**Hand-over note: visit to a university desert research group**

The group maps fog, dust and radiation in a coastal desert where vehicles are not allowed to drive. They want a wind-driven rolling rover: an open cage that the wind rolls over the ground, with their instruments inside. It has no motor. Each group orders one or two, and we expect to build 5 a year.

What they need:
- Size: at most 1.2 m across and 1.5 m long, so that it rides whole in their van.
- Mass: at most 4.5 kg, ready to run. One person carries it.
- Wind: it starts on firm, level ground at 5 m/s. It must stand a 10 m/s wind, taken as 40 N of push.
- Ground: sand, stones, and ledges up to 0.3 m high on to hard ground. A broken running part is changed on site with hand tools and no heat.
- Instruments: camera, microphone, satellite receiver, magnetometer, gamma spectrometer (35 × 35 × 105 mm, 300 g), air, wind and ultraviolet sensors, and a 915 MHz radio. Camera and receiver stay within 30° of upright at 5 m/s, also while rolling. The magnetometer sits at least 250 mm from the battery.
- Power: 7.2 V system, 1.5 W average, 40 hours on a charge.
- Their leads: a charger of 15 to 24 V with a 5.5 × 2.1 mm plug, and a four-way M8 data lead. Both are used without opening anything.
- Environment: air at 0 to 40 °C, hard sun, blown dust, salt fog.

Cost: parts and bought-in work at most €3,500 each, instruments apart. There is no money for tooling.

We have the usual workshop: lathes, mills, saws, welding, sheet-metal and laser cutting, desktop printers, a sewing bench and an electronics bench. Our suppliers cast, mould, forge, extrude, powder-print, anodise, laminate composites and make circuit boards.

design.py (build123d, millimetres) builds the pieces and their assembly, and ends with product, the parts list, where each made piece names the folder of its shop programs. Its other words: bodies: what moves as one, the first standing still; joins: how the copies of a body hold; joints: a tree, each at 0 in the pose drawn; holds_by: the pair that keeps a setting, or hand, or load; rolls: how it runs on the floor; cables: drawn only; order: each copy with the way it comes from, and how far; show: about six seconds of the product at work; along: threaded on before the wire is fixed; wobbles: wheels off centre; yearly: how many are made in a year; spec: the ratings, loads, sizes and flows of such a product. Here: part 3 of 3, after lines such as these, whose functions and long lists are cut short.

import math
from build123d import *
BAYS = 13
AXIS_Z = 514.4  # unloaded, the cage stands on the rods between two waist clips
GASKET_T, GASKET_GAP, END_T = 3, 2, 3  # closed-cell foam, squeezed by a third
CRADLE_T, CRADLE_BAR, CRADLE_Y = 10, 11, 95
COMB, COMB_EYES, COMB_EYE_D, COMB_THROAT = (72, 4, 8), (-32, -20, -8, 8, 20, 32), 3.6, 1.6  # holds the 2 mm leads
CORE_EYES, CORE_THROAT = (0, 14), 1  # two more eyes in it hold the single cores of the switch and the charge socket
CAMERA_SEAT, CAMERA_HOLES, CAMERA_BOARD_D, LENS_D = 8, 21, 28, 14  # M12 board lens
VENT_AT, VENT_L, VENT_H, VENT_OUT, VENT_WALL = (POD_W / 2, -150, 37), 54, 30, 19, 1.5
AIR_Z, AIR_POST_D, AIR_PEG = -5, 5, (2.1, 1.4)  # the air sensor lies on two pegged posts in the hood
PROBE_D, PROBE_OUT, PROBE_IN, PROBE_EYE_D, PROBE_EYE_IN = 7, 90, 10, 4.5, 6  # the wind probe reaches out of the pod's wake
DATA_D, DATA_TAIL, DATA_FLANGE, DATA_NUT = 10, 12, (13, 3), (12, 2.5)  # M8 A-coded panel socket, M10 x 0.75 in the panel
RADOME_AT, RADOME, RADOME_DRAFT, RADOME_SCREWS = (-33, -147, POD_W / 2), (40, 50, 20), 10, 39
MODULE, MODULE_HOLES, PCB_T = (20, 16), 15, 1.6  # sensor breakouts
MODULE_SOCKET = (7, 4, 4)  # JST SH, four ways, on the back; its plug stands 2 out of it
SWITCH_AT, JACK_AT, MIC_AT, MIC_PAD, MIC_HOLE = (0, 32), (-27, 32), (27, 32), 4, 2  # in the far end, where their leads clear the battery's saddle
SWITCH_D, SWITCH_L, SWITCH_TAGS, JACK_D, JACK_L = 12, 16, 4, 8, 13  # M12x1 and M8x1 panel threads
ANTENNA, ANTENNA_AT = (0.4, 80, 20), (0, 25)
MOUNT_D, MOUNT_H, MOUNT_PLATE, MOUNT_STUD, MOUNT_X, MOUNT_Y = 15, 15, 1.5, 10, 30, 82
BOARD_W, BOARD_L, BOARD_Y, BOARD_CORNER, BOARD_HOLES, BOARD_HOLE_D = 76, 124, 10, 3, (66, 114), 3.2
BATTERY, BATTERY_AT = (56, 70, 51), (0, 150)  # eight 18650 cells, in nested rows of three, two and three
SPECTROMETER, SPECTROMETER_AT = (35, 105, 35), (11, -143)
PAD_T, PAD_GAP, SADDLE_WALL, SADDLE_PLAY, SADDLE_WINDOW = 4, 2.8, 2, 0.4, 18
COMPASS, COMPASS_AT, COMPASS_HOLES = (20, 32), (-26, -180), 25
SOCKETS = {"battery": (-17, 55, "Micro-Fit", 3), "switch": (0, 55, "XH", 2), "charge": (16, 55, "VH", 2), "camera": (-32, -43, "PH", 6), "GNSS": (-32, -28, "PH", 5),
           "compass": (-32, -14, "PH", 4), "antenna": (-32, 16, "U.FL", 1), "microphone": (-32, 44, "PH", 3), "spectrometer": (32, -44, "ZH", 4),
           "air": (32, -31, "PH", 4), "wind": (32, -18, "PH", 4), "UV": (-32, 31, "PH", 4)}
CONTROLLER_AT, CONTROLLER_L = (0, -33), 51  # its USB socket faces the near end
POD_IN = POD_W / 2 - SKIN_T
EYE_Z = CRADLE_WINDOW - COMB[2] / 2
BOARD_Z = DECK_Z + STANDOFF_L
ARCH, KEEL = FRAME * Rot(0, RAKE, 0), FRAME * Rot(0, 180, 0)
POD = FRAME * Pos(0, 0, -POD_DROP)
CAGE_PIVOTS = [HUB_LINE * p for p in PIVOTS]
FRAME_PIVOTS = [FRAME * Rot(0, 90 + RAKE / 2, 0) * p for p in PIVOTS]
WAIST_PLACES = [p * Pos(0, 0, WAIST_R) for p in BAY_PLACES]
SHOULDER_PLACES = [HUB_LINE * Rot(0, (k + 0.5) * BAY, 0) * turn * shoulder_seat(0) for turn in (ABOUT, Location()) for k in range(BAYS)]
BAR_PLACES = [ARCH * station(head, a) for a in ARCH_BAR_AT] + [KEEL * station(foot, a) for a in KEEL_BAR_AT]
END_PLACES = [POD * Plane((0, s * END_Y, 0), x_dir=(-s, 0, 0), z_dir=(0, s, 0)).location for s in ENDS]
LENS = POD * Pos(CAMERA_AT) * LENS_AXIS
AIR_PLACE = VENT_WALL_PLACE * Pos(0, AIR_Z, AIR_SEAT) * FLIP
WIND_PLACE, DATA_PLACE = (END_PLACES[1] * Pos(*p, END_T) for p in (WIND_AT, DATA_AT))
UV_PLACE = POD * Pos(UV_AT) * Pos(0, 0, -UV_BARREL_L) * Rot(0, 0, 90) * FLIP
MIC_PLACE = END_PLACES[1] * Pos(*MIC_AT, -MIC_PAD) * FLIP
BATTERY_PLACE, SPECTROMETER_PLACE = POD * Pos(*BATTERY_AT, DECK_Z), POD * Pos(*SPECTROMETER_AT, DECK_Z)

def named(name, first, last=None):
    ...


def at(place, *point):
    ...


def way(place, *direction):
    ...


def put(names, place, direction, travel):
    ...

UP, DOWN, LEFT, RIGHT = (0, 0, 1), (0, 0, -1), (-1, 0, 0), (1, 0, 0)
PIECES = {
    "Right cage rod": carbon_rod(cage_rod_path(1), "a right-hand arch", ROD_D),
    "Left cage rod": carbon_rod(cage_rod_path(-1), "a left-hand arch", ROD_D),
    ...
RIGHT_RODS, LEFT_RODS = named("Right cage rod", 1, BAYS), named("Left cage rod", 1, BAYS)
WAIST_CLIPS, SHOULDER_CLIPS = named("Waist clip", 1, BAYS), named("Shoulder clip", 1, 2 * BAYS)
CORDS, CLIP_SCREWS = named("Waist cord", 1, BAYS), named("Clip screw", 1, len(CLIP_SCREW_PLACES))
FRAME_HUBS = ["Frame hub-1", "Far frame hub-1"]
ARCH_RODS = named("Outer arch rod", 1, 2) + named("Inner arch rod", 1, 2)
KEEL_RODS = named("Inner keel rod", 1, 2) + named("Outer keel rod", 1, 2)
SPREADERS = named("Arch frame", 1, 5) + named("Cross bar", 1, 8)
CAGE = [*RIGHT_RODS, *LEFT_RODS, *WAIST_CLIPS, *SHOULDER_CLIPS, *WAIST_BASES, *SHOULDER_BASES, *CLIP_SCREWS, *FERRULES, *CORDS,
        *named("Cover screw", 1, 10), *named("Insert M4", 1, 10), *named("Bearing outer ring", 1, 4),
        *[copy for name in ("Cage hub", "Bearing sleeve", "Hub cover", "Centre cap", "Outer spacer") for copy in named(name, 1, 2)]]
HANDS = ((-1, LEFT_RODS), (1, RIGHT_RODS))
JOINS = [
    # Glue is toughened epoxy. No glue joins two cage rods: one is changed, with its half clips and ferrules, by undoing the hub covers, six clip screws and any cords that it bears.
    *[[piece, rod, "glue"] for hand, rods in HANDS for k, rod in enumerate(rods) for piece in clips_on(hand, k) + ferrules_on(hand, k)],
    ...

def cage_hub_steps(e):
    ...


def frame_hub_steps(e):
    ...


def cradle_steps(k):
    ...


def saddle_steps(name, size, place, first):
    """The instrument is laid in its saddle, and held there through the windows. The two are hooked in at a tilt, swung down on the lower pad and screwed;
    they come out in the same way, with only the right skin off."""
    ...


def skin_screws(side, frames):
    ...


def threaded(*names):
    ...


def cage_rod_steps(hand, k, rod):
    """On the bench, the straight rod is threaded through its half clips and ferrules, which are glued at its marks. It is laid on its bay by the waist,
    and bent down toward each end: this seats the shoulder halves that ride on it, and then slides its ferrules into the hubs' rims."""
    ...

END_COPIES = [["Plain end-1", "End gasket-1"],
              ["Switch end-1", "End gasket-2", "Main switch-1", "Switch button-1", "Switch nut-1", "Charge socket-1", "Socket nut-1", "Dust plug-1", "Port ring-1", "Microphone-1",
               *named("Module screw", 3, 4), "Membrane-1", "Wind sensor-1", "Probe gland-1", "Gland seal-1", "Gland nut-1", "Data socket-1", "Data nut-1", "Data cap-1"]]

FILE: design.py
ORDER = [
    {"group": "left skin", "steps": [
        {"put": ["Left skin-1"]},
        {"group": "camera", "steps": [{"put": ["Camera hood-1"]}, put("Camera window-1", LENS, UP, 15), put("Camera-1", LENS, DOWN, 55), put(named("Module screw", 5, 6), LENS, DOWN, 45)]},
        put("@camera", POD, LEFT, 15), put("Antenna-1", POD, RIGHT, 65),
        {"group": "radome", "steps": [{"put": ["Radome-1"]}, put(named("Insert M3", 25, 26), POD, DOWN, 10), put("GNSS receiver-1", POD, DOWN, 20), put("GNSS pad-1", POD, DOWN, 10)]},
        put("@radome", POD, UP, 15), {"put": named("Skin screw", 17, 18), "path": [way(POD, 0, 0, -15), way(POD, 45, 0, 0)]},
        {"group": "UV port", "steps": [{"put": ["UV port-1"]}, put("UV window-1", POD, UP, 10)]}, put("@UV port", POD, UP, 15),
        {"put": ["UV sensor-1"], "path": [way(POD, 0, 0, -10), way(POD, 60, 0, 0)]}, {"put": named("Module screw", 1, 2), "path": [way(POD, 0, 0, -12), way(POD, 60, 0, 0)]}]},
    {"group": "right skin", "steps": [
        {"put": ["Right skin-1"]},
        {"group": "vent", "steps": [{"put": ["Vent hood-1"]}, put(named("Insert M3", 27, 28), POD, LEFT, 10), put("Air sensor-1", POD, LEFT, 15), put("Air gasket-1", POD, LEFT, 15)]},
        put("@vent", POD, RIGHT, 20), put(named("Skin screw", 19, 20), POD, LEFT, 70)]},
    {"group": "switch end", "steps": [
        {"put": ["Switch end-1"]}, put(["Main switch-1", "Switch button-1"], END_PLACES[1], UP, 25), put(["Charge socket-1", "Data socket-1"], END_PLACES[1], UP, 20),
        put(["Probe gland-1", "Gland seal-1"], END_PLACES[1], UP, 20),
        put(["Switch nut-1", "Socket nut-1", "Data nut-1", "Gland nut-1"], END_PLACES[1], DOWN, 25), put("Wind sensor-1", END_PLACES[1], UP, 40),
        put("Port ring-1", MIC_PLACE, UP, 15), put("Microphone-1", MIC_PLACE, UP, 130), put(named("Module screw", 3, 4), MIC_PLACE, UP, 130),
        put(["Membrane-1", "Dust plug-1", "Data cap-1"], END_PLACES[1], UP, 15)]},
    *[cradle_steps(k) for k in range(4)], *[frame_hub_steps(e) for e in (1, 2)], *[cage_hub_steps(e) for e in (1, 2)],
    {"put": ["Tray-1"]}, put(named("Saddle nut", 1, 4), POD, DOWN, 15), put(named("Standoff", 1, 6), POD, UP, 15), put(named("Board screw", 1, 6), POD, DOWN, 20),
    put(["Carrier board-1", "Magnetometer-1"], POD, UP, 20), put(named("Board screw", 7, 12), POD, UP, 25),
    *saddle_steps("Spectrometer", SPECTROMETER, SPECTROMETER_PLACE, 3),
    *[{"put": [f"@cradle {k}"], "path": [way(POD, 0, 0, -MOUNT_STUD - 4), way(POD, 0, s * 160, 0)]} for k, s in ((2, -1), (3, 1))],
    put(named("Mount nut", 1, 4), POD, UP, 100),
    *saddle_steps("Battery", BATTERY, BATTERY_PLACE, 1),  # too tall for a middle frame's comb to pass over it
    # The seam strips are laid in the frames' notches with epoxy in their narrow slots, and the left skin's edges go into these
    put("Seam strip-1", POD, UP, 10), put("Seam strip-2", POD, DOWN, 10), put("@left skin", POD, LEFT, 75), *skin_screws(0, (1, 2)),
    put("@cradle 1", END_PLACES[0], UP, 25), put("@cradle 4", END_PLACES[1], UP, 25), *skin_screws(0, (0, 3)),
    threaded(*named("Seam tape", 1, 2)),
    put("End gasket-1", END_PLACES[0], UP, 10), put("Plain end-1", END_PLACES[0], UP, 15),
    put("End gasket-2", END_PLACES[1], UP, 10), put("@switch end", END_PLACES[1], UP, 25),
    # With the right side open, the keel rods are threaded dry, their ends chamfered; they are straight, and are sprung into the frame hubs as these go on
    threaded(*KEEL_RODS),
    *[put(f"@frame hub {e}", FRAME_PIVOTS[e - 1], UP, 30) for e in (1, 2)],
    # The arch frames are threaded on the four straight rods, and glued once these are sprung into the hubs and the stay is spliced
    {"group": "arch", "steps": [{"put": SPREADERS[:5]}, threaded(*ARCH_RODS)]}, put("@arch", ARCH, UP, 80), {"put": ["Stay-1"], "in_place": "tied"},
    # The pod, still open, is set to the marks on its rods. Only now that these are sprung is epoxy injected through the four ports of Middle frame-2
    # All leads are plugged with the right skin lying 150 mm off. To open the pod, the end screws are first slackened by four turns.
    {**put("@right skin", POD, RIGHT, 150), "aside": {copy: way(p, 0, 0, GASKET_GAP) for p, names in zip(END_PLACES, END_COPIES) for copy in names}},
    *skin_screws(1, range(4)), *[put(named("End screw", 4 * e + 1, 4 * e + 4), p, UP, 30) for e, p in enumerate(END_PLACES)],
    *[put(bar, place, UP, 15) for bar, place in zip(SPREADERS[5:], BAR_PLACES)],
    # The binding is folded over the edge and sewn, and the eyelets are set through it with a press
    {"group": "sail", "steps": [{"put": ["Sail-1"]}, {"put": ["Sail binding-1"], "in_place": "wound"}, {"put": named("Eyelet", 1, 17), "in_place": "opened"}]},
    {"put": ["@sail"], "in_place": "tied"}, {"put": named("Sail tie", 1, 13), "in_place": "tied"}, {"put": named("Clew lashing", 1, 4), "in_place": "tied"},
    *[step for e, p in zip((1, 2), CAGE_PIVOTS) for step in (put(f"@cage hub {e}", p, UP, 45), put(f"Nut washer-{e}", p, UP, 20), put(f"Axle nut-{e}", p, UP, 20))],
    # The stay holds the hubs, so no jig is needed. The left-hand rods go in first, each opposite the last, and the right-hand ones lie over them
    *[step for hand, rods in HANDS for k in (n * (BAYS // 2) % BAYS for n in range(BAYS)) for step in cage_rod_steps(hand, k, rods[k])],
    *[put(CLIP_SCREWS[2 * k:2 * k + 2], place, UP, 15) for k, place in enumerate(WAIST_PLACES + SHOULDER_PLACES)],
    {"put": CORDS, "in_place": "tied"},
    *[step for e, p in zip((1, 2), CAGE_PIVOTS) for step in (put(f"Hub cover-{e}", p, UP, 20), put(named("Cover screw", 5 * e - 4, 5 * e), p, UP, 25),
                                                           put(f"Centre cap-{e}", p, UP, 15))],
]


def route(d, finish, start, heading, via, end, arrival):
    """A lead in the pod, from a terminal over these points to its plug."""
    points = [Vector(start), *map(Vector, via), Vector(end)]
    headings = [Vector(heading), *[((b - a).normalized() + (c - b).normalized()).normalized() for a, b, c in zip(points, points[1:], points[2:])], Vector(arrival)]
    headings = [Vector(0, -math.copysign(1, p.Y), 0) if p.Z == EYE_Z else h for p, h in zip(points, headings)]  # straight through the comb
    return {"d": d, "finish": finish, "through": [["frame", at(POD, *p), way(POD, *h)] for p, h in zip(points, headings)]}

def lead(d, finish, start, heading, via, socket, aside=0.0):
    """A lead that goes down into its socket on the carrier board."""
    x, y, series, _ = SOCKETS[socket]
    return route(d, finish, start, heading, via, (x + aside, BOARD_Y + y, BOARD_Z + PCB_T + SERIES[series][1]), DOWN)


def wire(finish, pin, start, heading, via, socket):
    """One core of a supply lead: the cores run side by side, each to its own pin."""
    series, ways = SOCKETS[socket][2:]
    rank = pin - (ways + 1) / 2
    return lead(WIRE_D, finish, start, heading, [Vector(p) + Vector(rank * WIRE_PITCH, 0, 0) for p in via], socket, rank * SERIES[series][0])


def eye(k, end, eyes=COMB_EYES):
    """An eye of the comb on the near or far middle frame."""
    return eyes[k], end * CRADLE_Y, EYE_Z


def terminal(place, height):
    """A terminal on a part, and the way its lead leaves, in the pod's own coordinates."""
    local = POD.inverse() * place
    return at(local, 0, 0, height), way(local, 0, 0, math.copysign(1, height))


SERIES = {"Micro-Fit": (3, 10), "XH": (2.5, 7), "VH": (3.96, 10), "PH": (2, 6), "ZH": (1.5, 5), "U.FL": (0, 1.5)}  # pitch and height of the sockets
WIRE_D, WIRE_PITCH, MODULE_BACK = 1.3, 2, PCB_T + MODULE_SOCKET[2]  # 22 AWG cores
SWITCH_PLACE, JACK_PLACE = (END_PLACES[1] * Pos(*p, END_T) for p in (SWITCH_AT, JACK_AT))
# Rails. Nothing is driven, so there is no drive to stop, and no lead crosses the pivots.
#   VBAT  7.2 V, 0.25 A (1 A peak): battery > BT1 > fuse F1 2 A > J2 > main switch > J2; the pack has its own protection board
#   VCHARGE  15 to 24 V, 1 A (less does no harm): socket > J3 > D1 > charger U5 > F1 > battery, with 1 A to 8.26 V (87 Wh). U5 reads the pack's thermistor itself,
#         also with the main switch off, and charges only between 0 and 40 C. Behind D1, C16 damps and D5 clamps the ringing of an adapter that is plugged in live
#   +5V   converter U1, 1 A: controller A1, whose USB port leads to the data socket and gives out the card's files; gamma-ray spectrometer (J9, UART)
#   +3V3  converter U2, 1 A: radio U3 (J7, antenna), inertial sensor U4, memory card J13; camera (J4, SPI); GNSS receiver (J5, UART);
#         magnetometer (J6), air (J10), wind (J11) and UV sensors (J12) on I2C; microphone (J8, analogue)
CABLES = [  # each ends in a keyed plug, which isn't drawn
    *[wire(f"{colour} rubber", pin, (x, BATTERY_AT[1] - BATTERY[1] / 2, -10), (0, -1, 0), [(-4, 98, -4), (-15, 78, 8)], "battery")
      for pin, x, colour in ((1, -4, "red"), (2, 0, "black"), (3, 4, "white"))],  # plus, minus, thermistor
    *[wire("red rubber", pin, *terminal(SWITCH_PLACE * Pos(x, 0, 0), -SWITCH_L - SWITCH_TAGS), [(2, 150, 34), eye(0, 1, CORE_EYES), (2, 68, 20)], "switch")
      for pin, x in ((1, 2), (2, -2))],
    *[wire(f"{colour} rubber", pin, *terminal(JACK_PLACE * Pos(x, 0, 0), -JACK_L), [(21, 150, 34), eye(1, 1, CORE_EYES), (17, 68, 20)], "charge")
      for pin, x, colour in ((1, 2, "red"), (2, -2, "black"))],
    lead(2, "grey rubber", *terminal(MIC_PLACE, MODULE_BACK), [(-24, 150, 34), eye(1, 1), (-29, 60, 18)], "microphone"),
    lead(2, "grey rubber", *terminal(UV_PLACE, MODULE_BACK), [(-37, 130, 32), eye(0, 1), (-34, 50, 28)], "UV"),
    lead(2, "black rubber", *terminal(LENS * Pos(0, 0, CAMERA_SEAT), -MODULE_BACK), [(-40, -146, 33), eye(0, -1), (-32, -46, 20)], "camera"),
    lead(2, "grey rubber", at(Pos(RADOME_AT), 0, 0, PAD_GAP), DOWN, [(-31, -134, 43), eye(1, -1), (-27, -34, 26)], "GNSS"),
    lead(2, "grey rubber", (COMPASS_AT[0] + 5, COMPASS_AT[1], BOARD_Z + MODULE_BACK), UP, [(-17, -155, 26), eye(2, -1), (-22, -18, 28)], "compass"),
    lead(1.2, "black rubber", (ANTENNA[0] - POD_IN, BOARD_Y + SOCKETS["antenna"][1], ANTENNA_AT[1]), RIGHT, [(-38, 26, 14)], "antenna"),
    lead(3, "black rubber", (SPECTROMETER_AT[0], SPECTROMETER_AT[1] + SPECTROMETER[1] / 2, -10), (0, 1, 0), [(15, -72, -4), (29, -48, 4)], "spectrometer"),
    lead(2, "grey rubber", *terminal(WIND_PLACE, -PROBE_IN), [(31, 197, 6), (32, 191, 28), (27, 168, 40), (28, 130, 42), eye(5, 1), (32, 14, 24)], "wind"),
    route(2, "black rubber", *terminal(DATA_PLACE, -DATA_TAIL - 3), [(-22, 193, 6), (-18, 193, 28), (-14, 176, 38), eye(2, 1), (-7, -30, 24), (-4, -82, 2), (0, -72, BOARD_Z + PCB_T + 3)],
          (CONTROLLER_AT[0], BOARD_Y + CONTROLLER_AT[1] - CONTROLLER_L / 2, BOARD_Z + PCB_T + 3), (0, 1, 0)),  # micro-USB plug
    # The right skin's only lead is plugged from inside, and passes no wall. It lies in no comb, and its loop lets the skin come 150 mm off
    lead(2, "grey rubber", *terminal(AIR_PLACE, MODULE_BACK),
         [(48, VENT_AT[1], VENT_AT[2] + AIR_Z), (36, -166, 30), (32, -186, 28), (18, -198, 26), (5, -182, 24), (8, -130, 24), (14, -95, 26), (14, -40, 32), (20, -8, 22), (31, -12, 6)], "air"),
]

product = {
    "name": "Wind-driven rolling cage rover",
    "yearly": 5,  # hand-built field prototypes
    "pieces": PIECES,
    # The frame is no fixed base: it hangs in the cage as a pendulum, and leans as the wind rises
    "bodies": {"frame": FRAME_HUBS, "cage": CAGE},
    "joins": JOINS,
    "joints": [{"name": "cage", "type": "hinge", "on": "frame", "moves": "cage", "at": [0, 0, AXIS_Z], "axis": [0, 1, 0], "holds_by": "load"}],
    "rolls": {"along": [1, 0, 0], "wheels": [["cage", *RIGHT_RODS, *LEFT_RODS, *WAIST_CLIPS]], "wobbles": True},
    "cables": CABLES,
    "order": ORDER,
    "show": [{"move": {"roll": 800}, "seconds": 2}, {"move": {"roll": 3300}, "seconds": 4}],
    "spec": {"grams": 3850, "size": [1030, 1330, 1030], "volts": 7.2, "watts": 1.5, "run_hours": 40,
             "loads": [{"on": "Sail-1", "newtons": 40, "way": [1, 0, 0]}]},
}
